Our group makes welded frames for farm machinery in several plants. Its automation team builds the production equipment, and each plant's own fitters keep it running. The frames are still welded by hand, and the welder stands idle while parts are clamped. We need a two-station robotic arc welding cell: one operator loads a frame while a six-axis arm welds the other. Seams lie all round a frame, so each station must turn its work.

The cell runs two shifts among spatter, grinding dust and forklifts. Parts arrive by hall crane or truck from one side. Fitters must be able to replace any drive, bearing or cable with parts from open catalogues. Wire comes on 300 mm spools. The cell should sit in the middle of the price range.

The maker has a general engineering works and regular suppliers for castings, forgings, plastics, rubber, sheet metal, machining, gears, printed parts, electronics, heat treatment and coating.

| Item | Target or limit |
|---|---|
| Volume | 30 cells a year |
| Floor area, cabinet doors shut | 8.0 × 6.4 m |
| Height, arm parked (crane passes above) | 2.8 m |
| Mass without work | 3.0 t |
| Work with fixture, each station | 750 kg, 1.8 m long, 1.2 m turning circle |
| Its centre of mass | up to 80 mm off the turning axis |
| Turning axis above floor | 0.80 to 1.05 m |
| Station change | 6 s |
| Loading opening | at least 2.3 m wide |
| Torch set | 8 kg, centre of mass 60 mm before the tool face |
| Tool face | ISO 9409-1-63-4-M6 |
| Repeatability at tool face | ±0.2 mm |
| Welding | MIG/MAG, 500 A at 40 % duty |
| Supply | 400 V three-phase, 63 A; air 6 bar |
| Guarding | ISO 10218-2, ISO 13855, ISO 13857 |

---

## What the frames ask for

The worst case for the positioner's frame is one full and one empty station; for the drive that changes stations it is two full ones. The worst case for the arm is full stretch with 8 kg. The loader stands metres from an arc and a turning mass, so the guard shapes the layout as much as the loads do.

## Changing stations

| Option | At the brief's limits | Result |
|---|---|---|
| Two fixed stations side by side | Two idle ends back to back take 0.25 m each; the far seam lies 0.25 + 0.1 + 1.8 = 2.15 m sideways | Needs a track or a much longer arm |
| Frame turning about a horizontal axis | At 0.8 m radius the work sweeps 1.4 m above and below the axis, so it tops 2.8 m; one empty side leaves 750 × 9.81 × 0.8 = 5.9 kN m on the drive | Too high, too heavy to hold |
| H-frame turning about a vertical axis | Gravity loads the bearing, not the drive | Chosen |

The frame turns 180° and back. Plain cables through the drive's 90 mm bore therefore serve, and this axis needs no slip rings.

An overhead arm would need a gantry in the crane's way, so the arm stands on a 640 mm pedestal, 2,250 mm from the swap axis. From shoulder to wrist centre it reaches 980 + √(935² + 220²) = 1,940 mm. A seam turned to the top at the work's end, with a 450 mm torch above it, needs about 1,750 mm.

## A stiff H with floating ends

Faceplates stand 2,000 mm apart, with their axis 920 mm high and 800 mm from the swap axis. The beam's nearest corner is 677 mm from that axis, which clears the 600 mm radius.

With one station loaded, the beam end that carries its drive is twisted by 375 × 9.81 × 0.8 + 589 N m from the work's offset = 3.5 kN m. An open section would wind up, so the beam is a closed box of 10 mm plate on a 25 mm sole. Away from the hand holes in its underside, shear at its shallow end is about 2.4 MPa; stress at the holes and fatigue of the welds have to be worked out.

Each station has one driven and one idle trunnion. The idle end runs in a self-aligning 22210 bearing that slides ±3 mm, so the frame's growth in heat and a tilted seat don't load the reducer. A sideways offset still would, so both seats are bored in line after welding.

Weld current must not pass bearings. Phenolic parts, bushes and ceramic dowels insulate both faceplates. The return leaves by a 500 A rotary coupling at the idle end.

## Nine axes

Arm masses, and their distances from the shoulder at full stretch, are estimates: lower arm 30 kg at 0.45 m, elbow 40 at 1.2, feeder 7 at 1.0, forearm and wrist 15 at 1.75. The torch's 8 kg hang at 2.08 m.

| Axis | Needs, N m | Rated, N m | Motor × ratio, before losses |
|---|---|---|---|
| J1 | about 1,500, with turret and rotor, to reach 200°/s in 0.5 s | 1,060; 2,600 peak | 10 × 125 |
| J2 | about 1,100 held at full stretch | 1,320 | 10 × 156 |
| J3 | about 290 held | 570 | 5.2 × 129 |
| J4 | 8 × 9.81 × 0.14 = 11, plus forearm and wrist | 76 | 3 × 50 |
| J5 | 11, plus the wrist's own weight | 25 | 0.64 × 62.5 |
| J6 | 6 with the torch 80 mm off axis | 17 | 0.64 × 46.7 |
| Swap | about 2,400 | 2,400; 6,000 peak | 10 × 320 |
| Trunnions (2) | 750 × 9.81 × 0.08 = 589 | 740 | 5.2 × 171 |

For the swap, with both stations full and their offsets outward, the inertia is 1,500 × 0.88² = 1,162 (work) + 405 (its length) + about 1,150 (frame and rotor) = 2,717 kg m². Reaching 50°/s in 1 s takes 0.87 × 2,717 = 2.4 kN m. Its bearing takes 20 kN m of tilt against 750 × 9.81 × 0.88 = 6.5.

The large axes use cycloidal reducers with built-in main bearings; J4 and J5 use strain wave units. Most are catalogue types, as are stators, brakes and resolvers; the swap unit's junction box and the strain wave units' long input ends are special orders. Three servo sizes cover every axis but J4, which needs a hollow motor.

Twelve M12 screws join the lower arm to J2. At about 60 kN each, a head would press cast aluminium with 540 MPa, so a 6 mm steel plate spreads the load.

## Cables through the wrist

A torch cable outside the forearm would catch on fixtures. It runs instead along the J4 axis, inside a steel liner of 48 mm bore. Round the 30 mm cable this leaves a 9 mm ring. Two 9 mm motor cables would fill it with no play, so each parts into two 6.5 mm torsion leads. J6 is driven from the side, by belt, mitre and spur gears, which keeps the wrist's middle open.

The motor cables, weld cable and hoses rise through the hollow J1 reducer. Those for the elbow and beyond run inside the lower arm, with a conduit round each of its joints. A free loop in the base takes the twist. The wire spool rides on the turret, so its conduit needn't take J1's turn.

## A guard that turns with the beam

A tinted screen on the beam parts loader and arc. Skirts below it reach to 60 mm above the floor. Clear plastic would let the glare pass, so skirts and fence panes are tinted like the screen; a grade to ISO 25980 is still to be specified. A 300 N kick at a skirt's edge bends one hanger by 300 × 0.41 = 123 N m, or 92 MPa in S235.

The light curtain stands 1,290 mm beyond the screen's sweep. At 30 mm resolution that allows (1,290 − 128) / 1,600 = 0.73 s to stop. For a reach over a top 1.73 m up, the standard adds 750 mm instead of 128, which would leave 0.34 s. The swap brake gives 18 × 320 = 5.8 kN m, which stops the frame in about 0.41 s, plus reaction time: soon enough for a reach through such a curtain, too late for one over it. The curtain therefore reaches 2.2 m up, where the standard adds 250 mm and leaves (1,290 − 250) / 1,600 = 0.65 s, of which 0.65 − 0.41 = 0.24 s are for the reaction.

## How the pieces are made

Thirty sets a year pay for sand-casting patterns, but not for dies.

| Pieces | Material | Process and what it asks |
|---|---|---|
| Arm base | ductile iron | sand-cast; draft, 3 mm on milled faces |
| Turret, lower arm, elbow, forearm | A356 | sand-cast with cores; 6 to 12 mm main walls |
| Wrist yoke; J4 tube | 6061-T6 | milled; turned |
| J6 spindle, pinion | 42CrMo4 | turned, hobbed, hardened, ground |
| Pedestal, bed, H-frame | S235 | cut, welded, stress-relieved; seats milled last |
| Faceplates | C45 | laser-cut, ground, drilled |
| Covers | PA12 | sintered; steel sleeves under screws |
| Fence frames; panes | S355 tube; tinted polycarbonate | sawn, welded; cut, riveted |
| Cabinets | DC01, S235 lids | laser-cut, bent, welded |

## Building and servicing

Servos are built first, then the arm from its base upward. The J5 and J6 leads pass the liner before the torch cable. The positioner is levelled, the floor sills are shimmed to its bed, and the junction box is wired before the beam goes on. Skirts come last, because they stand under the beam's hand holes. Most motors come off from outside or from under a cover; J4's needs the forearm off first. The gear rooms of J1 to J3 and of the trunnions have fill and drain plugs. A two-pin gauge finds each arm joint's zero.

## Check against the brief

The model that follows doesn't yet hold the catalogue servos, the plates at the swap hub, the higher screen, the motion monitor's wider distances and the bollards that are called for here: all must be in it before release.

| Target | Verdict |
|---|---|
| Floor area | met: 7.18 × 5.76 m |
| Parked height | met: 2.51 m |
| Mass | 2.7 t estimated; to be weighed |
| Work size | met: 2.0 m between faces, 1.35 m circle |
| Work load, offset | torque met by calculation: 589 of 740 N m; the load on the trunnion reducer's own bearing is to be confirmed |
| Axis height | met: 920 mm |
| Station change | about 4.6 s calculated; to be tested |
| Opening | met: 2.57 m between post feet |
| Torch load; tool face | met by calculation: J2 holds about 1,100 of 1,320 N m; met: four M6 on a 63 mm circle |
| Repeatability | to be tested |
| 500 A at 40 % | source, cables, terminals, coupling and torch mount are rated for it; the feeder's current rating is to be confirmed; the torch neck is still to be chosen; heating to be tested |
| Supply | two 32 A branches, 64 A if both are full; joint draw to be worked out, then measured; air met: cleaner and valve take 6 bar |
| Two shifts, spatter, dust, forklifts | life of reducers and bearings to be worked out; seals and covers to be tested; bollards must guard the opening's posts |
| ISO 13855 | met by calculation for a reach through or over the light curtain, if the reaction takes no more than 0.24 s; stopping time to be tested; for the service door, which has no lock, the arm's stopping time and distance are to be worked out |
| ISO 13857 | missed beside the swap hub and over the screen and the fence |
| ISO 10218-2 | missed with ISO 13857, which it calls for; the rest to be tested |
| 300 mm spools | met: the cover is 370 mm across |
| Catalogue spares | missed in part: some reducers are special orders, and the servos' housings and shafts are our own parts. Complete catalogue servos must replace ours on every axis but J4, with new motor seats and the room under the forearm's motor cover to be worked out; would a stocked spare of J4's motor and of each special reducer satisfy the plants? |
| Volume | the processes suit 30 a year; suppliers' capacity to be confirmed |
| Price | not costed; suppliers' quotes must be set against mid-range cells |

ISO 13857 asks for 850 mm behind an opening that lets an arm through. A full-size fixture turns about 570 mm behind the skirts' lower edge, too near for a 60 mm slot, so a 45 mm floor sill under each skirt, shimmed level, cuts the slot to 15 mm (20 is the limit). Beside the swap hub, inward of the skirts' edges, an opening of up to 120 mm remains, and the fixture turns about 440 mm behind it. The inner trunnion would have to stop when someone enters. To let it turn, plates on bed and beam must cut this opening to at most 20 mm; their room beside stops and cables has to be worked out. The fence's usual 120 mm gap at the floor would miss by 10 mm on one side, where the screen's end passes 840 mm behind it; the two panes there reach down to 15 mm above the floor.

Over a guard 2.0 m high, the standard asks 500 mm to hazards between 1.4 and 1.6 m up, and up to 600 mm above that. Just over 1.4 m, a full-size fixture turns about 440 mm behind the 2.05 m screen, which must rise to 2.2 m. The motion monitor keeps only the arm's stopping distance; at these heights it must also keep the arm 600 mm from the fence and 400 mm from the raised screen.

Other trade-offs:
- The screen's end passes the door post with only 10 mm, so the bed must be set accurately.
- The torch cable limits J5 to about ±100°.
- The arm has no hard stops and relies on its motion monitor. For this the monitor must be safety-rated, which its maker has to confirm; whether ISO 10218-1 also asks for a way to fit hard stops to J1 is to be checked.
- The light curtain can't see a loader who already stands inside it; the manual reset must cover this, and a safety laser scanner at the cabinets' corner blocks it while anyone is in the bay. It scans 200 mm above the floor, and a full-size fixture turns down to 920 − 600 = 320 mm; its view past the fixtures has to be tested.

design.py (build123d, millimetres) builds the pieces and their assembly, and ends with product, the parts list, where each made piece names the folder of its shop programs. Its other words: bodies: what moves as one, the first standing still; joins: how the copies of a body hold; joints: a tree, each at 0 in the pose drawn; stops: copies that meet at the end of a range; couples: gears, screws, belts and cables; cables: drawn only; order: each copy with the way it comes from, and how far; show: about six seconds of the product at work; stands: false if it is held, hung or bolted down; mounted: what a wall, door or bench holds; yearly: how many are made in a year; spec: the ratings, loads, sizes and flows of such a product; drives: what moves each axis; tools: tool points with their payload. Part 1 of 8:

FILE: design.py
"""Two-station robotic arc welding cell: six-axis arm, H-frame positioner, welding gear, cabinets and fence.

x runs from the rear wall to the loading opening, y across; the origin lies under the rear left post.
"""

import math
from bisect import bisect
from collections import defaultdict
from functools import cache
from itertools import accumulate
from typing import NamedTuple

from build123d import *


# ---------------------------------------------------------------- standard sizes
PITCH = {3: 0.5, 4: 0.7, 5: 0.8, 6: 1, 8: 1.25, 10: 1.5, 12: 1.75, 16: 2, 20: 2.5}
CLEAR = {3: 3.4, 4: 4.5, 5: 5.5, 6: 6.6, 8: 9, 10: 11, 12: 13.5, 16: 17.5, 20: 22}
HEAD = {3: (5.5, 2.5), 4: (7, 3), 5: (8.5, 4), 6: (10, 5), 8: (13, 6), 10: (16, 8), 12: (18, 10), 16: (24, 14)}  # ISO 4762 head and key
BEARINGS = {"608": (8, 22, 7), "6000": (10, 26, 8), "6202": (15, 35, 11), "6204": (20, 47, 14), "6205": (25, 52, 15),
            "6801": (12, 21, 5), "6804": (20, 32, 7), "6812": (60, 78, 10), "3200": (10, 30, 14), "22210": (50, 90, 23), "RB6013": (60, 90, 13)}  # bore, outside, width
PRELOAD_SPRINGS = {"608": (17.8, 0.3, 1.2, 30), "6202": (29, 0.4, 1.7, 60), "6204": (39.2, 0.6, 2.2, 90)}  # bore, sheet, working height, newtons
TIGHT = 0.02  # interference of a press fit
K5, N7 = 0.006, 0.012  # of a ball bearing on its shaft, and in its seat
M5 = 0.01  # of a gear or a heavily loaded bearing on its shaft
G6 = 0.02  # play of a floating bearing in its seat
SLIP = 0.02  # a shaft is this much under a keyed hub, which slides on by hand
NIP = 0.3  # a ring that clamps a bearing stands this far off its own seat
PLAY = 0.04  # a pilot is this much under its turned or bored seat
WIDE_PLAY = 0.16  # and this much under a seat over 100, which is milled round
BOND = 0.06  # glue line of stators, magnet rotors and hubs
LEAD_IN = 0.5
DRAFT = 1.5
STOCK = 3  # on the machined faces of castings
PX, NX, PY, NY, PZ, NZ = (1, 0, 0), (-1, 0, 0), (0, 1, 0), (0, -1, 0), (0, 0, 1), (0, 0, -1)

# ---------------------------------------------------------------- the cell
ARM_AT = (1630, 2670)
SWAP_AT = (3880, 2670)
SOURCE_AT = (1450, 4145)
CLEANER_AT = (1620, 740)
CABINET_FRONT, CABINET_Y = 6985, 551

# ---------------------------------------------------------------- the arm's axes, from its mounting face
SHOULDER_X, SHOULDER_Z = 160, 520
LINK = 980
ELBOW_RISE = 220
FOREARM = 935
FLANGE_X = 80


class Servo(NamedTuple):
    """A braked servo. Its mounting face lies on z = 0, and the shaft points to -z."""
    name: str
    square: float
    flange: float
    pilot: float
    mount_pcd: float
    mount_m: int
    stator: float
    gap: float
    stack: float
    winding: float
    front: str
    rear: str
    nose: float
    nose_length: float
    key: float
    rotor_bore: float
    cap_pcd: float
    cap_m: int
    brake: float
    brake_length: float
    brake_m: int
    resolver: float
    plug_m: int
    torque: float
    draw_m: int  # of the bolt that draws a gear onto the nose; the small motors take clamp hubs
    lead: float  # a phase lead over its insulation: 1.5, 0.75 and 0.35 mm2
    lead_way: float
    flute: float  # depth of the flutes along its corners

    @property
    def wall(self): return 5 + BEARINGS[self.front][2]
    @property
    def stack_z(self): return self.wall + 2 + self.winding
    @property
    def rear_z(self): return self.stack_z + self.stack + self.winding + 2
    @property
    def length(self): return self.rear_z + 3
    @property
    def brake_z(self): return self.rear_z + BEARINGS[self.rear][2] + 5
    @property
    def resolver_z(self): return self.brake_z + self.brake_length
    @property
    def top(self): return self.resolver_z + 28
    @property
    def brake_bore(self): return BEARINGS[self.rear][0] - 1
    @property
    def hub_flat(self): return self.brake_bore / 2 - 0.8
    @property
    def earth_at(self): return -self.brake / 2 - 5, 0, self.brake_z
    @property
    def phases_y(self): return -(self.brake + self.lead_way) / 2


# The inside of every servo
WRIST_PLUG, WRIST_CABLE = 17, 9  # the M17 hybrid connector and the screened 12-core cable of J4, J5 and J6
WRIST_LEAD = 6.5  # through J4 the cables of J5 and J6 run as two screened 6-core torsion leads each: motor and brake, and resolver
LARGE = Servo("Large", 130, 14, 95, 145, 8, 110, 70, 70, 11, "6205", "6204", 22, 38, 6, 40, 120, 4, 88, 32, 4, 52, 20, 10, 6, 2.4, 7, 4)
MEDIUM = Servo("Medium", 100, 12, 80, 115, 8, 82, 52, 70, 9, "6204", "6202", 19, 40, 6, 30, 91, 4, 66, 28, 3, 37, 20, 5.2, 5, 1.9, 5.5, 3)
SMALL = Servo("Small", 60, 8, 50, 70, 4, 46, 27, 35, 6, "6000", "608", 9, 30, 3, 15, 53, 3, 36, 20, 3, 21, WRIST_PLUG, 0.64, 0, 1.3, 4, 0)
SERVO_PILOT = 3


class Cycloid(NamedTuple):
    """A cycloidal reducer. The seat of its flange lies on z = 0, and the carrier looks to +z."""
    flange: float
    thick: float
    pcd: float
    m: int
    count: int
    pilot: float
    sunk: float
    carrier: float
    length: float
    carrier_pcd: float
    carrier_m: int
    carrier_count: int
    motor_back: float
    servo: Servo
    dowel_pcd: float
    dowels: int = 1  # an arm joint is centred by its pilot, and clocked by one diamond pin


# Reducers
J2_GEAR = Cycloid(238, 22, 220, 10, 12, 202, 15, 170, 70, 110, 12, 12, 45, LARGE, 146)
J3_GEAR = Cycloid(189, 18, 175, 8, 12, 160, 12, 134, 58, 84, 10, 12, 42, MEDIUM, 112)
TRUNNION_GEAR = J3_GEAR._replace(carrier_pcd=110, dowel_pcd=72, dowels=2)
J1_GEAR = Cycloid(250, 22, 232, 10, 8, 212, 0, 180, 86, 140, 12, 8, 40, LARGE, 140)
J1_BORE, J1_TUBE, J1_OFFSET, J1_MOTOR_ANGLE, J1_PINION = 70, 80, 98, 165, 34
J1_SPACER, J1_CENTRE_GEAR = 20, (2, 14)  # the motor stands so high that its nose ends above the pinion; the centre gear's faces, from the seat
J1_DRAIN, J1_FILL = 56, 64  # from the axis, toward +y
RATIO = {"J1": 125, "J2": 156, "J3": 129, "J4": 50, "J5": 50, "J6 gearbox": 7, "swap": 320, "trunnion": 171}


class Wave(NamedTuple):
    """A hollow strain wave unit with its crossed roller bearing. Its flange seats on z = 0, and the output looks to +z."""
    size: int
    flange: float
    thick: float
    pcd: float
    m: int
    body: float
    depth: float
    out: float
    out_z: float
    out_pcd: float
    out_m: int
    bore: float
    shaft: float
    end: float
    end_length: float = 18
    count: int = 8


class Hollow(NamedTuple):
    """A hollow-shaft motor behind a strain wave unit, in the unit's coordinates."""
    name: str
    wave: Wave
    stator: float
    gap: float
    stack: float
    rotor_bore: float
    bearing: str
    torque: float
    shrink: float  # interference of its hub on the unit's input end

    @property
    def end_z(self): return -self.wave.depth - self.wave.end_length
    @property
    def stack_z(self): return self.end_z - 3 - self.stack
    @property
    def wall_z(self): return self.stack_z - 7
    @property
    def back_z(self): return self.wall_z - BEARINGS[self.bearing][2] - 3
    @property
    def brake_z(self): return self.back_z - 14
    @property
    def tail_z(self): return self.brake_z - 9
    @property
    def cap_z(self): return self.tail_z - 9
    @property
    def outside(self): return self.stator + 10


# Wrist drives
WAVE_40 = Wave(40, 175, 14, 158, 6, 140, 40, 118, 30, 88, 6, 51, 60, 64, count=12)  # the large-bore type
WAVE_20 = Wave(20, 104, 8, 94, 4, 74, 25.5, 62, 19, 46, 4, 21, 26, 34)
J4_DRIVE = Hollow("J4", WAVE_40, 100, 76, 20, 64, "6812", 3, 0.08)
CAN_FLANGE = 6
TORCH_CABLE, WELD_CABLE, CONDUIT = 30, 18, 44  # water-cooled 500 A cable assembly; 95 mm2 lead; the harness's conduit
LINER_D, LINER_WALL, LINER_BUSH = 50, 1, 60  # steel tube through the J4 drive
LINER_BORE = LINER_D - 2 * LINER_WALL
EYE_D, EYE_THICK = TORCH_CABLE + 2, 5  # an eye at each end of the liner centres the torch cable
LEADS_R, LEADS_PITCH, NOTCH_ANGLE = (EYE_D + LINER_BORE) / 4, 22, 92  # the four leads lie round it, and slide in a notch of each eye
MASTER_D = 6  # a gauge with two pins enters a hole in each link of a joint only at its zero

# ---------------------------------------------------------------- arm base and turret, from the mounting face
FOOT, FOOT_THICK, FOOT_BOLTS = 370, 25, 320
DOWEL_D, DOWEL_X, DOWEL_Y = 12, 170, 132
DIAMOND_SHANK, DIAMOND_HEAD, DIAMOND_LAND = 13, 11, 4  # of the pins that clock the carriers of J1, J2 and J3
BASE_D, BASE_HEIGHT, BASE_WALL = 392, 250, 10
BASE_BACK, BOX_WIDTH, BOX_HEIGHT = -270, 250, 190
BASE_FRONT, RIB_WIDTH, RIB_HEIGHT = 226, 36, 190
BOX_WINDOW, BOX_WINDOW_Z, PLUG_Y, PLATE_THICK = (200, 116), 87, 75, 6
TURRET_D, TURRET_Z, TURRET_TOP = 370, 254, 298
J1_SEAT = TURRET_Z + 4
BASE_DECK, DECK_THICK = J1_SEAT - J1_GEAR.length, 20
J2_SEAT, J2_DRUM, J2_DRUM_BACK = -35, 270, 60
# z, x from and to, y from and to, fullness, parting
TURRET_NECK = [(280, 38, 180, -96, 96, 2.2, 0), (310, 40, 184, -80, 84, 2.4, 0), (350, 44, 208, -52, 68, 2.8, 0),
               (400, 46, 246, -36, 58, 3.4, 0), (450, 44, 268, -31, 55, 4, 0), (500, 44, 276, -30, 54, 4, 0)]
TURRET_WALL, NECK_ROOM = 12, ((40, 230), (292, 436))  # x and z from and to
SPOOL_AT, SPOOL_D, SPOOL_WIDTH = (-125, 120, 515), 370, 130
SPOOL_FOOT = (-10, 144)
SPOOL_BRACKET = [(-55, 330), (-240, 385), (-380, 650), (-370, 700), (-230, 750), (-50, 560), (35, 330)]  # x, z
BRACKET_THICK = 10

# ---------------------------------------------------------------- lower arm, from the J2 axis
J3_SEAT, J3_DRUM, J3_DRUM_BACK = -30, 200, 55
LINK_PARTING, LINK_WALL = -150, 8
# z, x from and to, y from and to, fullness, parting
LINK_ROWS = [(-120, -120, 120, -220, -110, 4, LINK_PARTING), (10, -119, 119, -220, -110, 4, LINK_PARTING), (110, -100, 98, -219, -112, 3.6, LINK_PARTING),
             (230, -80, 76, -216, -116, 3.4, LINK_PARTING), (420, -72, 66, -212, -118, 3.4, LINK_PARTING), (650, -68, 62, -202, -116, 3.4, LINK_PARTING),
             (850, -70, 68, -188, -108, 3.4, LINK_PARTING), (970, -84, 84, -178, -100, 3.8, LINK_PARTING), (1065, -85, 85, -178, -100, 3.8, LINK_PARTING)]
LINK_ENDS = dict(start=(120, "z"), end=(85, "z"))
HUB_PILOT, HUB_WEB, HUB_DISH, LOAD_PLATE = 4, 20, 5, 6
SHOULDER_MOUTH, ELBOW_MOUTH = 136, 108

# ---------------------------------------------------------------- elbow, from the J3 axis
# x, z from and to, y from and to, fullness, parting
ELBOW_ROWS = [(40, -62, 76, -27, 50, 3.5, 0), (110, -42, 98, -38, 55, 3.2, 0), (190, -2, 122, -54, 58, 3, 0),
              (270, 48, 168, -62, 62, 2.8, 0), (325, 92, 232, -70, 70, 2.5, 0), (365, 130, 280, -76, 76, 2.2, 0)]
ELBOW_WALL = 7
RING_D, RING_BACK, RING_FACE, RING_BORE, RING_PCD = 206, 345, 390, 130, 193
ELBOW_PORT, PORT_D = (215, 76), 52
SADDLE_Z, SADDLE_Y = 110, 15
TUBE_D, TUBE_LENGTH, TUBE_SEAT = 182, 145, 113
FEEDER_X, FEEDER_SIZE, FEEDER_Z = 195 - SHOULDER_X, (220, 186, 195), 170
SHELF_THICK = 4

# ---------------------------------------------------------------- forearm, from the face of the J4 output
J4_SEAT = RING_FACE + TUBE_SEAT + CAN_FLANGE
FORE_X = J4_SEAT + WAVE_40.out_z
WRIST_X = FOREARM - FORE_X
# x, y from and to, z from and to, fullness, parting
BULGE_ROWS = [(-5, -88, 88, -88, 88, 2, 0), (35, -91, 84, -85, 85, 2.3, 0), (85, -99, 72, -80, 80, 3, 0), (135, -101, 66, -72, 72, 3.4, 0), (192, -100, 62, -63, 63, 3.4, 0)]
BLADE_ROWS = [(96, -110, -62, -30, 80, 6, 0), (160, -110, -58, -36, 87, 6, 0), (215, -110, -62, -38, 80, 6, 0), (285, -110, -73, -40, 66, 6, 0),
              (WRIST_X - 10, -110, -80, -60, 60, 6, 0), (WRIST_X + 61, -110, -80, -61, 61, 6, 0)]
BULGE_ROOM = [(12, -62, 62, -62, 62, 2, 0), (45, -76, 64, -74, 70, 2.4, 0), (88, -86, 60, -70, 68, 3.4, 0), (135, -86, 57, -62, 60, 4, 0), (180, -84, 54, -55, 54, 4, 0)]
FORE_FRONT, FORE_MOUTH, FORE_WEB = BULGE_ROWS[-1][0], 102, 10
BELT_FACE, J5_SEAT, MOTOR_FACE, MOTOR_Z = -104, -88, -96, 43  # both wrist motors lie in the hump, above the torch cable
BELT_PITCH, BELT_WIDTH, PULLEY_WIDTH = 5, 9, 15  # HTD 5M
BELT_SLACK, BELT_TAKE_UP = 3, 2  # a motor slides so far in to take its pulley with the belt round it, and so far out to tension the belt


class Belt(NamedTuple):
    """A belt from a wrist motor to the J5 axis."""
    name: str
    teeth: int
    small: int
    large: int
    y: float  # of its pulleys' inner faces

    @property
    def centres(self):
        span = (self.teeth - (self.small + self.large) / 2) * BELT_PITCH / 2
        return span - ((self.large - self.small) * BELT_PITCH / (2 * math.pi)) ** 2 / (2 * span)
    @property
    def motor_x(self): return WRIST_X - math.sqrt(self.centres ** 2 - MOTOR_Z ** 2)
    @property
    def slant(self): return math.degrees(math.asin(MOTOR_Z / self.centres))


BELTS = J5_BELT, J6_BELT = Belt("J5", 135, 24, 30, -115), Belt("J6", 170, 24, 40, -132.5)
GEARBOX_LENGTH, GEARBOX_NECK, GEARBOX_SHAFT = 50, 24, 14  # planetary stage on the J6 motor
# x, z from and to, height from and to, fullness, rim
BELT_COVER_ROWS = [(6, -2, 88, -50, 50, 6, 0), (70, -3, 88, -50, 50, 6, 0), (170, -17, 80, -50, 50, 6, 0), (280, -32, 61, -50, 50, 6, 0),
                   (WRIST_X - 10, -47, 48, -50, 50, 6, 0), (WRIST_X + 47, -47, 47, -50, 50, 6, 0)]
HUMP_X, HUMP_R, HUMP_WALL = (51, 140), 48, 6  # the centres of its round ends
DOME_FACE, DOME_HEIGHT, HATCH = 78, 29, 70
COVER_WALL = 2.5

# ---------------------------------------------------------------- wrist, from its centre. J6 is driven from the side, so that the torch cable bends freely over J5
MITRE_MODULE, MITRE_TEETH, MITRE_FACE, MITRE_BACK = 1.5, 20, 6, 27
MITRE_FLANGE = (35, 1.5)  # of the drive shaft's F6804 bearing; caught between the yoke and the J5 output, it locates the shaft both ways
SPUR_MODULE, SPUR_TEETH, SPUR_X, BACKLASH = 1, (17, 68), (44, 54), 0.05
PINION_Y = -SPUR_MODULE * sum(SPUR_TEETH) / 2
J6_SEAT, J6_SEAL = 55, (45, 52, 4)  # of the crossed roller bearing; bore, outside and width of the seal behind the wheel
YOKE_D, YOKE_BACK, YOKE_FRONT, YOKE_FOOT, YOKE_SIDE, YOKE_CORNER = 112, 39, 66, 68, -21, 14
TOOL_D, TOOL_PCD, TOOL_BORE = 80, 63, 40  # ISO 9409-1-63-4-M6
MOUNT_D, MOUNT_BODY, MOUNT_LENGTH = 88, 70, 115

# ---------------------------------------------------------------- pedestal
PEDESTAL, PEDESTAL_HEIGHT, PEDESTAL_WALL, PEDESTAL_R = 470, 640, 8, 20
PEDESTAL_PLATE, PEDESTAL_FOOT = 20, 620
SKIM = 2  # milled off the mounting faces of the weldments after welding

# ---------------------------------------------------------------- positioner, from the floor under the swap axis
BED, BED_THICK = (840, 900), 40
SWAP_D, SWAP_FOOT, SWAP_PCD, SWAP_TOP, SWAP_BORE = 430, 550, 510, 233, 90
TABLE_D, TABLE_TOP, TABLE_PCD = 472, 310, 380
SWAP_MOTOR = (-290, 140)  # x of the motor's face, z of its axis
BEAM_WIDTH, BEAM_TOP, BEAM_END, BEAM_PLATE = 280, 770, 1085, 10
SOLE, SOLE_HALF, SOLE_WIDTH, SOLE_Z = 25, 720, 320, TABLE_TOP - SKIM
CROSS, CROSS_HALF, CROSS_WALL, CROSS_CAP, CROSS_LIP = (150, 300), 300, 8, 12, 8
TRUNNION_X, TRUNNION_Z, FACE_Y = 800, 920, 1000
ARM_ROOT = CROSS_HALF + CROSS_CAP
ARM_OUTLINE = [(ARM_ROOT, BEAM_TOP), (372, BEAM_TOP), (795, 1080), (955, 930), (620, BEAM_TOP - CROSS[1]), (ARM_ROOT, BEAM_TOP - CROSS[1])]  # x, z
CHEEK_INNER, CHEEK_OUTER, STRIP, STRIP_R = 20, 10, 6, 8
DRIVEN_WIDTH, IDLE_WIDTH, DRIVEN_DISC = 150, 110, 340
FACEPLATE_D, FACEPLATE_THICK, FACEPLATE_BORE, FIXTURE_PCD = 400, 24, 50, 320
HOOD_D, HOOD_LENGTH, HOOD_PCD = 176, 150, 208
IDLE_PILOT, IDLE_FLANGE, IDLE_PCD, IDLE_CAP_PCD = 115, 160, 138, 102
IDLE_FRONT, IDLE_BACK = 73, 198  # from the faceplate's face
IDLE_FLOAT = 3  # the idle trunnion slides so far each way
IDLE_CAP, IDLE_CAP_FLANGE = 50, 5
STOP_ANGLES, LUG_ANGLE, STOP_R, STOP_Z, STOP_THICK = (55, 265), 70, 330, 275, 25
SCREEN_HALF, SCREEN_Z, SCREEN_TUBE, SCREEN_DEPTH = 1830, (357, 2045), 30, 50  # the tube is deep enough to bear a stop of the swap
SKIRT_Z, SKIRT_THICK, SKIRT_PLAY = 60, 10, 6  # two tinted skirts turn with the screen and shut the gap under it
SKIRT_CUT = [(590, SKIRT_Z), (505, 225), (400, 225), (375, SOLE_Z - SKIRT_PLAY)]  # y, z: their inner edge passes floor cables, swap motor and stops
HANGER, FIN_GAP, FIN_X = (80, 150), 15, 20
FLOOR_SILL, FLOOR_SILL_Y = (60, 45, 5), (SKIRT_CUT[0][0] - 10, SCREEN_HALF - 10)  # width, height and thickness; its ends from the swap axis
CABLE_HOLE = 50

# ---------------------------------------------------------------- fence
POST, POST_WALL, FENCE_HEIGHT, CAP_THICK = 60, 5, 2050, 5
POST_FOOT, POST_FOOT_SHIFT, GUSSET = (170, 90, 8), 25, (60, 105, 5)
RAIL, RAIL_WALL, PANEL_Z, PANE = 20, 1.5, (120, 2030), 4
LOW_PANE = 15  # lower edge of the two panes that the screen's end passes
RIVET, RIVET_HEAD, RIVET_PITCH = 4.8, 16, 450  # the panes are riveted on from the hazard's side, through holes that let them grow
POST_HOLES = (400, 1150, 1750)
SIDE_PANELS, REAR_PANELS = (1500, 1200, 1000, 1500, 700, 800), (1200, 1500, 1200, 1500)
DOOR_WIDTH, DOOR_GAP, HINGE_Z = 1000, 20, (450, 1650)
DOOR_HINGE, CABINET_HINGE = (16, DOOR_GAP / 2), (10, 7)  # barrel, and its axis from the welded faces
WINDOW, WINDOW_Z = (600, 500), 1585
CURTAIN, CURTAIN_HEIGHT, CURTAIN_AT = 50, 2260, ((7000, 1175), (7000, 4260))
SCANNER_AT = (6110, 1190)  # at the corner of the cabinets' recess, where it sees both arms of the bay

# ---------------------------------------------------------------- power source, cleaner and cabinets
SOURCE, COOLER_HEIGHT = (645, 370, 780), 250
TROLLEY, TROLLEY_Z, TROLLEY_THICK, CASTOR_D, CASTORS = (900, 460, 30), 170, 3, 125, (760, 370)
CLEANER_FOOT, COLUMN, COLUMN_TOP, CLEANER_PLATE = 250, 70, 650, 10
CLEANER_HEAD, CLEANER_BOLTS = (160, 160, 220), 116
TRAY, TRAY_Z = (170, 80, 30), 525
BOTTLE, BOTTLE_Z = (140, 70, 190), 200


class Cabinet(NamedTuple):
    """A welded cabinet. The middle of its front's lower edge is the origin, and the door looks to +x."""
    name: str
    depth: float
    width: float
    height: float
    door: tuple  # y from and to, z from and to
    hinged: int  # on the side of +y or of -y
    lock: str
    lock_z: float

    @property
    def lock_at(self): return self.door[self.hinged < 0] + 48 * self.hinged, self.lock_z


CONTROLLER = Cabinet("Controller", 540, 792, 900, (-251, 378, 156, 817), 1, "Lock handle", 480)
SWITCHGEAR = Cabinet("Switchgear", 385, 800, 960, (-382, 392, 12, 948), -1, "Lock barrel", 216)
CABINET_FEET, SWITCHGEAR_BACK = 60, 40
SKIN, LID, DOOR_DEPTH, DOOR_SWING = 2, 6, 15, 130
SEAL, GASKET = 4, (10, 6)  # the door's edge squeezes the foam to SEAL
HMI, HMI_AT = (212, 145), (0, 640)
BUTTON_BOX, BUTTON_BOX_AT = (70, 250, 60), (270, 445)

# ---------------------------------------------------------------- resolver board
BOARD, BOARD_HOLES, BOARD_THICK, BOARD_STANDOFF = (100, 80), (92, 72), 1.6, 12
BOARD_SOCKETS = [(x, y) for y in (33, -33) for x in (-28, 0, 28)]
BOARD_INLET = (43, 26)


# ================================================================ features
class Holes(NamedTuple):
    """Like holes: their mouths, the way into the metal, diameter and depth.
    kind: "clear" (through), "tap" (blind), "tap through", "ream" (blind, for a dowel), "spot" (flat floor) or "seat" (flat floor, with a lead-in).
    travel: they are slots, and so much longer along x."""
    at: list
    way: tuple
    d: float
    depth: float
    kind: str = "clear"
    pitch: float = 0
    travel: float = 0

    @property
    def lead(self): return self.pitch or PITCH[self.d]


def polar(r, angle):
    return r * math.cos(math.radians(angle)), r * math.sin(math.radians(angle))


def circle_of(pcd, count, centre=(0, 0, 0), axis="z", start=None):
    """Points on a bolt circle; they straddle the main directions unless start says otherwise."""
    flat = [polar(pcd / 2, (180 / count if start is None else start) + k * 360 / count) for k in range(count)]
    spots = [{"z": (u, v, 0), "y": (u, 0, v), "x": (0, u, v)}[axis] for u, v in flat]
    return [tuple(c + s for c, s in zip(centre, spot)) for spot in spots]


def corners(length, width, centre=(0, 0, 0), axis="z"):
    flat = [(u * length / 2, v * width / 2) for u in (-1, 1) for v in (-1, 1)]
    return [tuple(c + s for c, s in zip(centre, {"z": (u, v, 0), "y": (u, 0, v), "x": (0, u, v)}[axis])) for u, v in flat]


def moved(points, way, by):
    return [tuple(Vector(p) + Vector(way) * by) for p in points]


def sink(*groups):
    """Cuts groups of holes into the part that is being built."""
    for h in groups:
        r = h.d / 2
        side = [(r + LEAD_IN, 0), (r, LEAD_IN), (r, h.depth)] if h.kind == "seat" else [(r, 0), (r, h.depth)]
        if h.kind == "tap":  # the core drill goes three pitches on
            side += [(r - h.lead / 2, h.depth), (r - h.lead / 2, h.depth + 3 * h.lead)]
        if h.kind == "ream":
            side += [(r - 0.1, h.depth), (r - 0.1, h.depth + 0.5), (0.05, h.depth + 0.5 + (r - 0.1) / math.tan(math.radians(59)))]
        tool = Solid.revolve(Face(Wire.make_polygon([(u, 0, w) for u, w in [(0, 0), *side, (0, side[-1][1])]])), 360, Axis.Z)
        if h.travel:
            middle = Face(Wire.make_polygon([(-h.travel / 2, u, w) for u, w in [*side, *((-u, w) for u, w in side[::-1])]]))
            tool = Solid.extrude(middle, (h.travel, 0, 0)) + [tool.moved(Pos(x, 0, 0)) for x in about(h.travel)]
        add([tool.moved(Location(Plane(p, x_dir=PX if h.travel else None, z_dir=h.way))) for p in h.at], mode=Mode.SUBTRACT)


def threads(*groups, male=False):
    return [{"male": male, "d": h.d, "pitch": h.lead, "from": list(p), "to": list(q)}
            for h in groups if h.kind.startswith("tap") for p, q in zip(h.at, moved(h.at, h.way, h.depth))]


def mastering(at, way, wall=0):
    """The hole for one pin of the mastering gauge; it starts just outside a curved face."""
    return Holes([at], way, MASTER_D, wall + 4, "ream through") if wall else Holes([at], way, MASTER_D, 7, "ream")


def rod(d, start, way, length, mode=Mode.ADD, draft=0):
    """A round boss or room from start along way; with draft it narrows as it goes."""
    plane, narrow = Plane(start, z_dir=way), d / 2 - length * math.tan(math.radians(draft))
    add(Solid.make_cone(d / 2, narrow, length, plane) if draft else Solid.make_cylinder(d / 2, length, plane), mode=mode)


def block(x, y, z, r=0, axis=Axis.Z, mode=Mode.ADD):
    """A block between the given limits, its edges along axis rounded by r."""
    solid = Solid.make_box(abs(x[1] - x[0]), abs(y[1] - y[0]), abs(z[1] - z[0]), Plane((min(x), min(y), min(z))))
    add(solid.fillet(r, solid.edges().filter_by(axis)) if r else solid, mode=mode)


def about(size, middle=0):
    return middle - size / 2, middle + size / 2


def outline(points, radii=0, plane=Plane.XY):
    """A sketch through corner points, each rounded by its radius."""
    radii = radii if isinstance(radii, list) else [radii] * len(points)
    with BuildSketch(plane) as sketch:
        Polygon(*(points if sum(a[0] * b[1] - a[1] * b[0] for a, b in zip(points, points[1:] + points[:1])) > 0 else points[::-1]), align=None)
        for point, r in zip(points, radii):
            if r:
                fillet(sketch.vertices().sort_by_distance((*point, 0))[0], r)
    return sketch.sketch


def folded(path, t, r, plane=Plane.XY):
    """The section of a bent strip: path is one face, the metal lies to its left, r is the inside radius."""
    ways = [(Vector(b) - Vector(a)).normalized() for a, b in zip(path, path[1:])]
    pairs = list(zip(ways[:1] + ways, ways + ways[-1:]))
    other = [Vector(p) + Vector(-a.Y - b.Y, a.X + b.X) * (t / (1 + a.dot(b))) for p, (a, b) in zip(path, pairs)]
    turns = [a.cross(b).Z > 0 for a, b in pairs[1:-1]]
    near, far = [0, *(r + t * left for left in turns), 0], [0, *(r + t * (not left) for left in turns), 0]
    return outline(list(path) + [(p.X, p.Y) for p in other[::-1]], near + far[::-1], plane)


def tray(length, width, height, t, r):
    """A sheet on z = 0 with four flanges turned up; its corners stay open."""
    inset = r + t
    extrude(folded([(-length / 2, height), (-length / 2, 0), (length / 2, 0), (length / 2, height)], t, r, Plane.XZ), amount=width / 2 - inset - t, both=True)
    extrude(folded([(-width / 2, height), (-width / 2, 0), (width / 2, 0), (width / 2, height)], t, r, Plane.YZ), amount=length / 2 - inset - t, both=True)


def steps(start, outside, inside=(), edge=LEAD_IN):
    """The half section of a turned piece as (r, z) corners. outside, inside: (diameter, z where it ends), from z = start. Every outer corner gets a lead-in."""
    def chain(rows):
        return [(d / 2, z) for (d, end), begin in zip(rows, [start, *(z for _, z in rows)]) for z in (begin, end)]
    ring = chain(outside) + chain(inside or [(0, outside[-1][1])])[::-1]
    out = []
    for a, b, c in zip(ring[-1:] + ring, ring, ring[1:] + ring[:1]):
        u, v = Vector(b) - Vector(a), Vector(c) - Vector(b)
        size = min(edge, 0.6 * u.length, 0.6 * v.length)
        if b[0] and u.cross(v).Z > 0:
            out += [(p.X, p.Y) for p in (Vector(b) - u.normalized() * size, Vector(b) + v.normalized() * size)]
        else:
            out.append(b)
    return out


def spun(section, mode=Mode.ADD, radii=0):
    revolve(outline(section, radii, Plane.XZ), Axis.Z, mode=mode)


def hollow_bar(w, h, wall, r, z0, z1):
    """A length of rectangular tube along z."""
    with BuildSketch(Plane.XY.offset(z0)) as section:
        RectangleRounded(w, h, r)
        RectangleRounded(w - 2 * wall, h - 2 * wall, r - wall, mode=Mode.SUBTRACT)
    extrude(section.sketch, amount=z1 - z0)


def through_tube(side, wall, m, heights):
    """A screw's head passes the +x wall of a square tube, and bears on the -x wall."""
    return [Holes([(side / 2, 0, z) for z in heights], NX, HEAD[m][0] + 1, wall), Holes([(-side / 2, 0, z) for z in heights], PX, CLEAR[m], wall)]


def drafted(x, y, r, z0, z1, mode=Mode.ADD, angle=DRAFT):
    """A rounded block that narrows from z0 to z1."""
    with BuildSketch(Plane.XY.offset(z0)) as wide:
        with Locations((sum(x) / 2, sum(y) / 2)):
            RectangleRounded(x[1] - x[0], y[1] - y[0], r)
    extrude(wide.sketch, amount=abs(z1 - z0), dir=(0, 0, z1 - z0), taper=angle, mode=mode)


def drum(d, centre, front, back, edge, mode=Mode.ADD):
    """A cast drum about y, drafted both ways from y = 0, its back edge rounded."""
    slope = math.tan(math.radians(DRAFT))
    section = [(0, front), (d / 2 + front * slope, front), (d / 2, 0), (d / 2 - back * slope, back), (0, back)]
    revolve(outline(section, [0, 0, 0, edge, 0], Plane((centre[0], 0, centre[1]))), Axis((centre[0], 0, centre[1]), PY), mode=mode)


# ================================================================ sculpted bodies
def cross_section(x, y0, y1, z0, z1, n, mid, slope, side):
    """The outline across X at x: y0 to y1 wide at height mid, z0 to z1 high. n: 2 an ellipse, 3 full, 6 nearly square; (above, below) if they differ. Both halves lean in from mid by slope, the draft."""
    y, half, edges = (y0 + y1) / 2, (y1 - y0) / 2, []
    for high, power in zip((z1 - mid, z0 - mid), n if isinstance(n, tuple) else (n, n)):
        if abs(high) < 1e-6:
            edges.append(Edge.make_line((x, y1, mid), (x, y0, mid)))
            continue
        lean = min(slope * abs(high), 0.6 * half)
        turns = [k * math.pi / 400 for k in range(401)]
        rise = [abs(math.sin(t)) ** (2 / power) if 0 < k < 400 else 0 for k, t in enumerate(turns)]
        fine = [Vector(x, y + (half - lean * r) * math.copysign(abs(math.cos(t)) ** (2 / power), math.cos(t)), mid + high * r) for t, r in zip(turns, rise)]
        run = [0, *accumulate((b - a).length for a, b in zip(fine, fine[1:]))]
        spots = [(bisect(run, s := run[-1] * k / 12) - 1, s) for k in range(1, 12)]
        points = [fine[0], *(fine[i] + (fine[i + 1] - fine[i]) * ((s - run[i]) / (run[i + 1] - run[i])) for i, s in spots), fine[-1]]
        ways = [Vector(0, -lean, way * high).normalized() * (run[-1] / 12) for way in (1, -1)]
        edges.append(Edge.make_spline(points, ways, parameters=list(range(13)), scale=False))
    return Wire([edges[side < 0], Edge.make_line((x, y0, mid), (x, y1, mid))] if side else edges)


def rounded(s, depth, how):
    """Rows that close the end s over depth: a "dome", a barrel about "y" or "z" (which narrows at its tip, for draft), or "flat" with an edge of that radius."""
    x, y0, y1, z0, z1, n, mid = s
    y, out = (y0 + y1) / 2, []
    for f in (0.12, 0.2, 0.3, 0.4, 0.5, 0.6, 0.7, 0.8, 0.87, 0.93, 0.97, 0.99, 1):
        fy, fz = {"dome": (f, f), "y": (1, f), "z": (f, 1 - (1 - f) ** 4 * 1.3), "flat": (1, 1)}[how]
        edge = abs(depth) * (1 - f) * (how == "flat")
        out.append((x + depth * (1 - math.sqrt(1 - f * f)), y + (y0 - y) * fy + edge, y + (y1 - y) * fy - edge, mid + (z0 - mid) * fz + edge, mid + (z1 - mid) * fz - edge, n, mid))
    return out


def even(rows):
    """Rows at even steps, on curves that pass through the given ones and never overshoot them: a loft through uneven sections bulges."""
    flat = [(*r[:5], *(r[5] if isinstance(r[5], tuple) else (r[5], r[5])), r[6]) for r in rows]
    steps = [math.hypot(b[0] - a[0], max(abs(v - u) for u, v in zip(a[1:5], b[1:5]))) for a, b in zip(flat, flat[1:])]
    rates = [[(v - u) / h for u, v in zip(a, b)] for a, b, h in zip(flat, flat[1:], steps)]
    slopes = [rates[0], *([2 * p * q / (p + q) if p * q > 0 else 0 for p, q in zip(a, b)] for a, b in zip(rates, rates[1:])), rates[-1]]
    out, count = [], min(max(round(sum(steps) / 15), 20), 40)
    for i in range(count):
        s, k = i * sum(steps) / (count - 1), 0
        while k < len(steps) - 1 and s > steps[k]:
            s, k = s - steps[k], k + 1
        t, h = s / steps[k], steps[k]
        r = [(1 + 2 * t) * (1 - t) ** 2 * a + t * (1 - t) ** 2 * h * p + t * t * (3 - 2 * t) * b + t * t * (t - 1) * h * q for a, b, p, q in zip(flat[k], flat[k + 1], slopes[k], slopes[k + 1])]
        out.append((*r[:5], (r[5], r[6]), r[7]))
    return out


def laid(rows, wall, start, end, past):
    rows = [(*r[:5], r[5] if len(r) > 5 else 2.5, r[6] if len(r) > 6 else (r[3] + r[4]) / 2) for r in rows]
    if wall:
        slope = lambda k, i: (rows[min(k + 1, len(rows) - 1)][i] - rows[max(k - 1, 0)][i]) / (rows[min(k + 1, len(rows) - 1)][0] - rows[max(k - 1, 0)][0])
        rows = [(r[0], *(r[i] + wall * math.hypot(1, slope(k, i)) * (1 if i % 2 else -1) for i in range(1, 5)), *r[5:]) for k, r in enumerate(rows)]
    for way, how in ((1, start), (-1, end)):
        first, rest = (rows[0], rows[1:]) if way > 0 else (rows[-1], rows[-2::-1])
        first = (first[0] + way * (wall if how else -past * bool(wall)), *first[1:])
        rows = ((rounded(first, way * max(how[0] - wall, 1), how[1]) if how else [first]) + rest)[::way]
    return even(rows)


def sculpted(rows, wall=0.0, start=None, end=None, side=0, past=1.0, draft=1.5, at=Plane.XY):
    """A smooth solid along X through rows (x, y0, y1, z0, z1, n, mid); n and mid may be left off; mid = z0 (a flat bottom) is for solid bodies with square or dome ends only.
    start, end: (depth, "dome", "y", "z" or "flat") closes that end inside the first or last x, round or with an edge radius, and the next row lies further in than depth; None cuts it square and leaves it open.
    With wall: the room inside, which runs past an open end. side: 1 or -1 gives only what lies above or below mid; a room then reaches 1 past it, so that a half shell is the one less the other. at: where X, Y and Z lie."""
    rows = [(*r[:6], r[6] - side * bool(wall)) for r in laid(rows, wall, start, end, past)]
    near = [(rows[max(k - 1, 0)], rows[min(k + 1, len(rows) - 1)]) for k in range(len(rows))]
    steep = [min(math.hypot(1, max(abs(b[1] - a[1]), abs(b[2] - a[2])) / (b[0] - a[0])), 4) for a, b in near]
    return Solid.make_loft([at * cross_section(*r, math.tan(math.radians(draft)) * s, side) for r, s in zip(rows, steep)])


UPRIGHT = Plane((0, 0, 0), x_dir=PZ, z_dir=PY)  # rows run up, and the mould opens along y
LYING = Plane((0, 0, 0), x_dir=PX, z_dir=NY)  # rows run forward, and the mould opens along y


# ================================================================ standard parts
@cache
def make_screw(m, length):
    head, key = HEAD[m]
    with BuildPart() as screw:
        spun([(0, -length), (m / 2 - 0.4, -length), (m / 2, 0.4 - length), (m / 2, 0), (head / 2, 0), (head / 2, 0.9 * m), (head / 2 - 0.1 * m, m), (0, m)])
        with BuildSketch(Plane.XY.offset(m)):
            RegularPolygon(key / 2, 6, major_radius=False)
        extrude(amount=-0.55 * m, mode=Mode.SUBTRACT)
    return screw.part


SET_SCREW, WASHER, PENNY = 3, 0.8, (4.3, 16, 1.2)


@cache
def make_set_screw():
    with BuildPart() as screw:
        spun([(0, -SET_SCREW), (1.15, -SET_SCREW), (1.5, 0.35 - SET_SCREW), (1.5, 0), (0, 0)])
        with BuildSketch():
            RegularPolygon(0.75, 6, major_radius=False)
        extrude(amount=-1.2, mode=Mode.SUBTRACT)
    return screw.part


@cache
def make_washer(m, wide=False):
    bore, outside, thick = PENNY if wide else {4: (4.3, 9, WASHER), 10: (10.5, 20, 2)}[m]  # ISO 7089
    with BuildPart() as washer:
        rod(outside, (0, 0, 0), PZ, thick)
        Hole(bore / 2)
    return washer.part


NUTS = {4: (7, 3.2), 6: (10, 5.2), 10: (16, 8.4)}  # ISO 4032: across flats, height


@cache
def make_nut(m):
    with BuildPart() as nut:
        with BuildSketch():
            RegularPolygon(NUTS[m][0] / 2, 6, major_radius=False)
        extrude(amount=NUTS[m][1])
        Hole(m / 2)
    return nut.part


CLINCH_HOLE = 5.4


@cache
def make_clinch_nut():
    with BuildPart() as nut:
        rod(7.9, (0, 0, 0), PZ, 2)
        rod(CLINCH_HOLE, (0, 0, 0), NZ, 0.9)
        Hole(2)
    return nut.part


@cache
def make_clinch_stud():
    with BuildPart() as pin:
        spun([(0, 0), (2, 0), (2, 9.5), (1.55, 10), (0, 10)])
    return pin.part


SLEEVE_D = {3: 5, 4: 6, 5: 7.5, 6: 9}


@cache
def make_sleeve(m, length):
    """Carries a screw's force through a plastic cover. Its knurl is left out."""
    with BuildPart() as sleeve:
        spun(steps(0, [(SLEEVE_D[m] + 2 * TIGHT, length)], [(CLEAR[m], length)], 0.15))
    return sleeve.part


@cache
def make_dowel():
    with BuildPart() as dowel:
        spun(steps(0, [(DOWEL_D, 24)], edge=1.2))
    return dowel.part


@cache
def make_diamond_pin():
    """Its shank is pressed into a link, below z = 0. Its head bears on two lands at +y and -y, and is relieved along x, the line to the pilot.."""
    r, land = DOWEL_D / 2, DIAMOND_LAND / 2
    with BuildPart() as pin:
        spun(steps(-DIAMOND_SHANK, [(DOWEL_D, 0), (DOWEL_D - G6, DIAMOND_HEAD)], edge=1.2))
        with BuildSketch():
            Circle(r + 1)
            flank_x = land + r * math.tan(math.radians(25))
            Polygon((flank_x, 0), (land, r), (-land, r), (-flank_x, 0), (-land, -r), (land, -r), align=None, mode=Mode.SUBTRACT)
        extrude(amount=DIAMOND_HEAD, mode=Mode.SUBTRACT)
    return pin.part


@cache
def make_bearing_ring(size, inner):
    bore, outside, width = BEARINGS[size]
    race = bore + (0.5 if size.startswith("RB") else 0.32) * (outside - bore)
    track, (low, high) = race - 0.7 - bore / 50, about(0.2 * width, width / 2)
    with BuildPart() as ring:
        if inner:
            spun(steps(0, [(race, low), (track, high), (race, width)], [(bore, width)], 0.1))
        else:
            rim = [(outside, width - MITRE_FLANGE[1]), (MITRE_FLANGE[0], width)] if size == "6804" else [(outside, width)]
            spun(steps(0, rim, [(race + 0.2, low + 0.05), (track + 0.1, high - 0.05), (race + 0.2, width)], 0.1))
    return ring.part


@cache
def make_preload_spring(size):
    """Wave washer at its working height. Its three waves are drawn as steps."""
    bore, sheet, high, _ = PRELOAD_SPRINGS[size]
    outside = BEARINGS[size][1] - 0.4
    with BuildPart() as spring:
        for k in range(6):
            for turn, arc, z0, z1 in ((60 * k, 60, (high - sheet) * (k % 2), sheet + (high - sheet) * (k % 2)), (60 * k - 2, 4, 0, high)):
                revolve(outline([(bore / 2, z0), (outside / 2, z0), (outside / 2, z1), (bore / 2, z1)], 0, Plane.XZ.rotated((0, 0, turn))), Axis.Z, arc)
    return spring.part


GREASE_M, GREASE_STUD = 10, 8  # DIN 908 M10 x 1


def grease_ports(points, way, wall):
    """Ports into a gear room."""
    return {"grease ports": Holes(points, way, GREASE_M, GREASE_STUD + 2, "tap", 1), "grease ways": Holes(points, way, 6, wall)}


@cache
def make_grease_plug():
    """Its sealing ring is drawn as part of the collar."""
    with BuildPart() as plug:
        spun(steps(-GREASE_STUD, [(GREASE_M, 0), (14, 3)]))
        with BuildSketch(Plane.XY.offset(3)):
            RegularPolygon(2.5, 6, major_radius=False)
        extrude(amount=-5, mode=Mode.SUBTRACT)
    return plug.part


PLUG_STUD, NUT_THICK = 8, 3
PLUG_PITCH = {12: 1, 17: 1, 20: 1.5, 25: 1.5, 32: 1.5, 40: 1.5}


def plug_nut_thread(m):
    return Holes([(0, 0, 0)], PZ, m, NUT_THICK, "tap through", PLUG_PITCH[m])


@cache
def make_plug_nut(m):
    with BuildPart() as nut:
        with BuildSketch():
            RegularPolygon(0.6 * m, 6, major_radius=False, rotation=30)
        extrude(amount=NUT_THICK)
        sink(plug_nut_thread(m))
    return nut.part


def plug_size(m):
    """Barrel diameter, height of its axis and its length for an angled plug."""
    return 1.1 * m, 0.85 * m, 1.8 * m


@cache
def make_motor_plug(m):
    """Angled, keyed socket for power, brake and feedback, with its plug mated."""
    d, high, long = plug_size(m)
    with BuildPart() as plug:
        spun(steps(-PLUG_STUD, [(m, 0), (d + 3, 3), (d + 1, high + d / 2 + 1)]))
        rod(d, (0, 0, high), PX, long)
        rod(d + 2, (0.5 * long, 0, high), PX, 0.3 * long)
    return plug.part


LUG = 1
EARTH_M, EARTH_WIRE = 6, 6  # studs and 6 mm2 wires that bond the machines' frames


def earth_holes(points, way, wall=0):
    """Tapped holes for earth studs; the paint is masked round them."""
    return Holes(points, way, EARTH_M, wall or 11, "tap through" if wall else "tap")


@cache
def make_earth_lug(m):
    """Ring terminal with its toothed washer; the barrel stands up beside the screw."""
    with BuildPart() as lug:
        rod(2 * m, (0, 0, 0), PZ, LUG)
        block(about(m), (0, 1.5 * m), (0, LUG))
        rod(m, (0, 1.5 * m, 0), PZ, 8)
        Hole(m / 2 + 0.1)
    return lug.part


# The floor cables: thread of the connector, diameter of the cable, poles and rating. Each kind has its own coding, so that no two mate.
FLOOR_CABLES = {"Mains": (40, 24, "5 poles, 400 V 63 A"), "Source": (32, 18, "4 poles, 400 V 40 A"), "Arm motor": (40, 26, "31 poles, 630 V 25 A"), "Positioner motor": (32, 20, "16 poles, 630 V 25 A"),
                "Arm data": (25, 12, "41 poles, 50 V"), "Positioner data": (25, 12, "26 poles, 50 V"), "Pendant": (20, 8, "17 poles, 50 V"), "Signal": (12, 6, "8 poles, 30 V")}
FEEDER_PLUG, FEEDER_LEAD = 20, 9  # an M23 connector on an M20 thread; 2 x 1.5 mm2 for the feed motor, and ten signal cores
PLUG_LENGTH, PLUG_BEND, PLUG_TAIL = 62, (110, 50), 10


@cache
def make_supply_plug(m, d):
    """Socket, plug and the first bend of a heavy floor cable."""
    with BuildPart() as plug:
        spun(steps(-PLUG_TAIL, [(m, 0), (m + 12, 12), (m + 8, 44), (d + 8, PLUG_LENGTH)], edge=1))
        with BuildSketch(Plane.XY.offset(PLUG_LENGTH)):
            Circle(d / 2)
        revolve(axis=Axis((PLUG_BEND[0], 0, PLUG_LENGTH), PY), revolution_arc=PLUG_BEND[1])
    return plug.part


@cache
def make_line_plug(m):
    """A straight socket or hose coupling, with its plug mated."""
    with BuildPart() as plug:
        spun(steps(-PLUG_TAIL, [(m, 0), (m + 5, 4), (m + 1, m), (m + 4, 2 * m), (m, 3 * m)]))
    return plug.part


# ================================================================ servos
SEAL_D = {25: 40, 20: 35, 10: 19}
LEAD_HOLE = 4


def brake_pcd(s):
    return s.brake - HEAD[s.brake_m][0] - (2 if s.brake > 40 else 0.5)

def key_span(s):
    """z of the key's two ends."""
    return 2 - s.nose_length, 2 - s.nose_length + (28 if s.key > 3 else 12)


def flange_corner(s):
    return s.mount_pcd / 2 + HEAD[s.mount_m][0] / 2 + 1.5


def shield_screws(s, z):
    return circle_of(s.cap_pcd, 2, (0, 0, z), start=67.5)


def servo_cuts(s, tapped=False):
    bore, outside, width = BEARINGS[s.front]
    mounting = Holes(circle_of(s.mount_pcd, 4), PZ, CLEAR[s.mount_m], s.flange)
    return {"stator seat": Holes([(0, 0, s.length)], NZ, s.stator + BOND, s.length - s.stack_z, "seat"),
            "winding room": Holes([(0, 0, s.stack_z)], NZ, s.stator - 5, s.stack_z - s.wall, "spot"),
            "bearing seat": Holes([(0, 0, s.wall)], NZ, outside - N7, width, "seat"),
            "seal seat": Holes([(0, 0, -SERVO_PILOT)], PZ, SEAL_D[bore], SERVO_PILOT + s.wall - width, "seat"),
            "mounting holes": mounting._replace(d=s.mount_m, kind="tap through") if tapped else mounting,  # the J5 motor is drawn up from the belt's side
            "shield screws": Holes(shield_screws(s, s.length), NZ, s.cap_m, 3.5 * s.cap_m, "tap"),
            "cap screws": Holes(circle_of(s.cap_pcd, 4, (0, 0, s.length), start=22.5), NZ, s.cap_m, 3.5 * s.cap_m, "tap")}


def servo_flange(s):
    with BuildSketch() as flange:
        Rectangle(s.square, s.square)
        Rectangle(2 * flange_corner(s), 2 * flange_corner(s), rotation=45, mode=Mode.INTERSECT)
    return flange.sketch


def flute_size(s):
    """Width of a flute, and z where it begins."""
    return 5 * s.flute, s.flange + 10


def flutes(s, more=0):
    """Cuts a flute into each corner face of a housing or cap; more: how far the cap's room keeps off them."""
    width, start = flute_size(s)
    for angle in range(45, 360, 90):
        with BuildSketch(Plane.YZ.rotated((0, 0, angle)).offset(s.square / 2 - s.flute - more), mode=Mode.PRIVATE) as flute:
            with Locations((0, start + s.top / 2)):
                SlotOverall(s.top, width + 2 * more, rotation=90)
        extrude(flute.sketch, amount=s.flute + more, mode=Mode.SUBTRACT)


@cache
def make_servo_housing(s, tapped=False):
    with BuildPart() as housing:
        extrude(servo_flange(s), amount=s.flange)
        with BuildSketch():
            RegularPolygon(s.square / 2, 8, major_radius=False, rotation=22.5)
        extrude(amount=s.length)
        if s.flute:
            flutes(s)
        spun(steps(-SERVO_PILOT, [(s.pilot - PLAY, 1)]))
        sink(*servo_cuts(s, tapped).values())
    return housing.part


def shield_section(s):
    """The rear bearing floats in its seat, and a wave washer behind it preloads the pair."""
    bore, outside, width = BEARINGS[s.rear]
    return steps(s.rear_z, [(s.stator, s.length), (s.square - 1, s.brake_z)], [(outside + G6, s.rear_z + width + PRELOAD_SPRINGS[s.rear][2]), (round(PRELOAD_SPRINGS[s.rear][0]) - 1, s.brake_z)])


def shield_cuts(s):
    thick = s.brake_z - s.rear_z
    return {"cap screws": Holes(circle_of(s.cap_pcd, 4, (0, 0, s.brake_z), start=22.5), NZ, CLEAR[s.cap_m], thick),
            "shield screws": Holes(shield_screws(s, s.brake_z), NZ, CLEAR[s.cap_m], thick),
            "brake screws": Holes(circle_of(brake_pcd(s), 3, (0, 0, s.brake_z)), NZ, s.brake_m, thick, "tap through"),
            "earth stud": Holes([s.earth_at], NZ, 3, 5, "tap"),
            "phase leads": Holes([(0, s.phases_y, s.brake_z)], NZ, s.lead_way, thick)}  # beside the brake, and apart from its 24 V leads


@cache
def make_servo_shield(s):
    with BuildPart() as shield:
        spun(shield_section(s))
        sink(*shield_cuts(s).values())
    return shield.part


def shaft_rows(s):
    front, rear = BEARINGS[s.front], BEARINGS[s.rear]
    return [(s.nose - SLIP, -4), (front[0] + K5, s.wall), (round(1.25 * front[0]), s.stack_z - 4), (s.rotor_bore + 4, s.stack_z),
            (s.rotor_bore - BOND, s.stack_z + s.stack), (round(1.25 * rear[0]), s.rear_z), (rear[0] + K5, s.rear_z + rear[2]),
            (s.brake_bore - BOND, s.resolver_z), (s.brake_bore - 2 - BOND, s.resolver_z + 12)]


def key_shape(d, width, span, mode=Mode.ADD):
    """A parallel key, or its seat, on the +x side of a shaft."""
    with BuildSketch(Plane.YZ.offset(d / 2 - 0.6 * width)) as key:
        with Locations((0, sum(span) / 2)):
            SlotOverall(span[1] - span[0], width, rotation=90)
    extrude(key.sketch, amount=width, mode=mode)


def shaft_section(s):
    return steps(-s.nose_length, shaft_rows(s), edge=0.3)


def draw_thread(s):
    return Holes([(0, 0, -s.nose_length)], PZ, s.draw_m, 3 * s.draw_m, "tap")


@cache
def make_servo_shaft(s):
    with BuildPart() as shaft:
        spun(shaft_section(s))
        if s.draw_m:
            sink(draw_thread(s))
        key_shape(s.nose, s.key, key_span(s), Mode.SUBTRACT)
        block((s.hub_flat, s.brake_bore), about(s.brake_bore), (s.brake_z, s.top), mode=Mode.SUBTRACT)  # drives the brake's hub
    return shaft.part


@cache
def make_key(s):
    with BuildPart() as key:
        key_shape(s.nose, s.key, key_span(s))
    return key.part


def keyed_bore(d, key, z0, z1):
    rod(d, (0, 0, z0), PZ, z1 - z0, Mode.SUBTRACT)
    block((0, d / 2 + 0.4 * key + 0.3), about(key), (z0, z1), mode=Mode.SUBTRACT)


def drawn_hub(s, tip, head):
    """A gear's keyed bore, whose floor the draw bolt pulls against the end of a servo's nose. head: z where the bolt bears."""
    keyed_bore(s.nose, s.key, -s.nose_length, -6)
    rod(CLEAR[s.draw_m], (0, 0, tip), PZ, -tip, Mode.SUBTRACT)
    if head > tip:
        rod(HEAD[s.draw_m][0] + 1, (0, 0, tip), PZ, head - tip, Mode.SUBTRACT)


class Clamp(NamedTuple):
    """A slit hub about z, with its screw along y on the side away from the key.."""
    bore: float
    m: int
    z: float  # of the screw

    @property
    def outside(self): return self.bore + 5 * self.m
    @property
    def head(self): return -self.bore / 2 - self.m, self.m + 0.5, self.z
    @property
    def thread(self): return Holes([(self.head[0], -CLAMP_SLIT / 2, self.z)], NY, self.m, self.outside / 2, "tap through")


CLAMP_WIDTH, CLAMP_SLIT = 10, 1


def slit_hub(c, way):
    """way: 1 if the rest of the piece lies above the hub, -1 if below; a cross cut frees the jaws from it."""
    r, edge = c.outside / 2, c.z + way * CLAMP_WIDTH / 2
    block((-r, 0), about(CLAMP_SLIT), about(CLAMP_WIDTH, c.z), mode=Mode.SUBTRACT)
    block((-r, 0), (-r, r), (edge, edge + way * CLAMP_SLIT), mode=Mode.SUBTRACT)
    sink(c.thread, Holes(c.thread.at, PY, CLEAR[c.m], r), Holes([c.head], PY, HEAD[c.m][0] + 0.5, r))


@cache
def make_stator(s):
    with BuildPart() as stack:
        spun(steps(s.stack_z, [(s.stator, s.stack_z + s.stack)], [(s.gap, s.stack_z + s.stack)], 0.3))
        with Locations((0, 0, s.stack_z + s.stack / 2)):
            with PolarLocations(s.gap / 2, 12):
                Box(2, 1.5, s.stack, mode=Mode.SUBTRACT)  # slot mouths
    return stack.part


@cache
def make_windings(s):
    tall = getattr(s, "winding", 5)
    with BuildPart() as coils:
        for z in (s.stack_z - tall, s.stack_z + s.stack):
            spun(steps(z, [(s.stator - 7, z + tall)], [(s.gap + 2.6, z + tall)], 1))
    return coils.part


@cache
def make_rotor(s):
    with BuildPart() as rotor:
        spun(steps(s.stack_z, [(s.gap - 1.2, s.stack_z + s.stack)], [(s.rotor_bore, s.stack_z + s.stack)], 0.3))
    return rotor.part


@cache
def make_seal(s):
    """Its open side and its lip look to the gears, so that the grease's pressure shuts it."""
    bore = BEARINGS[s.front][0]
    r, big = (bore + K5) / 2, SEAL_D[bore] / 2
    with BuildPart() as seal:
        spun([(r + 1, 4.5), (big, 4.5), (big, -2.5), (big - 1.5, -2.5), (big - 1.5, 3), (r + 1.5, 3), (r + 1.5, 0), (r, 0), (r, 1)])
    return seal.part
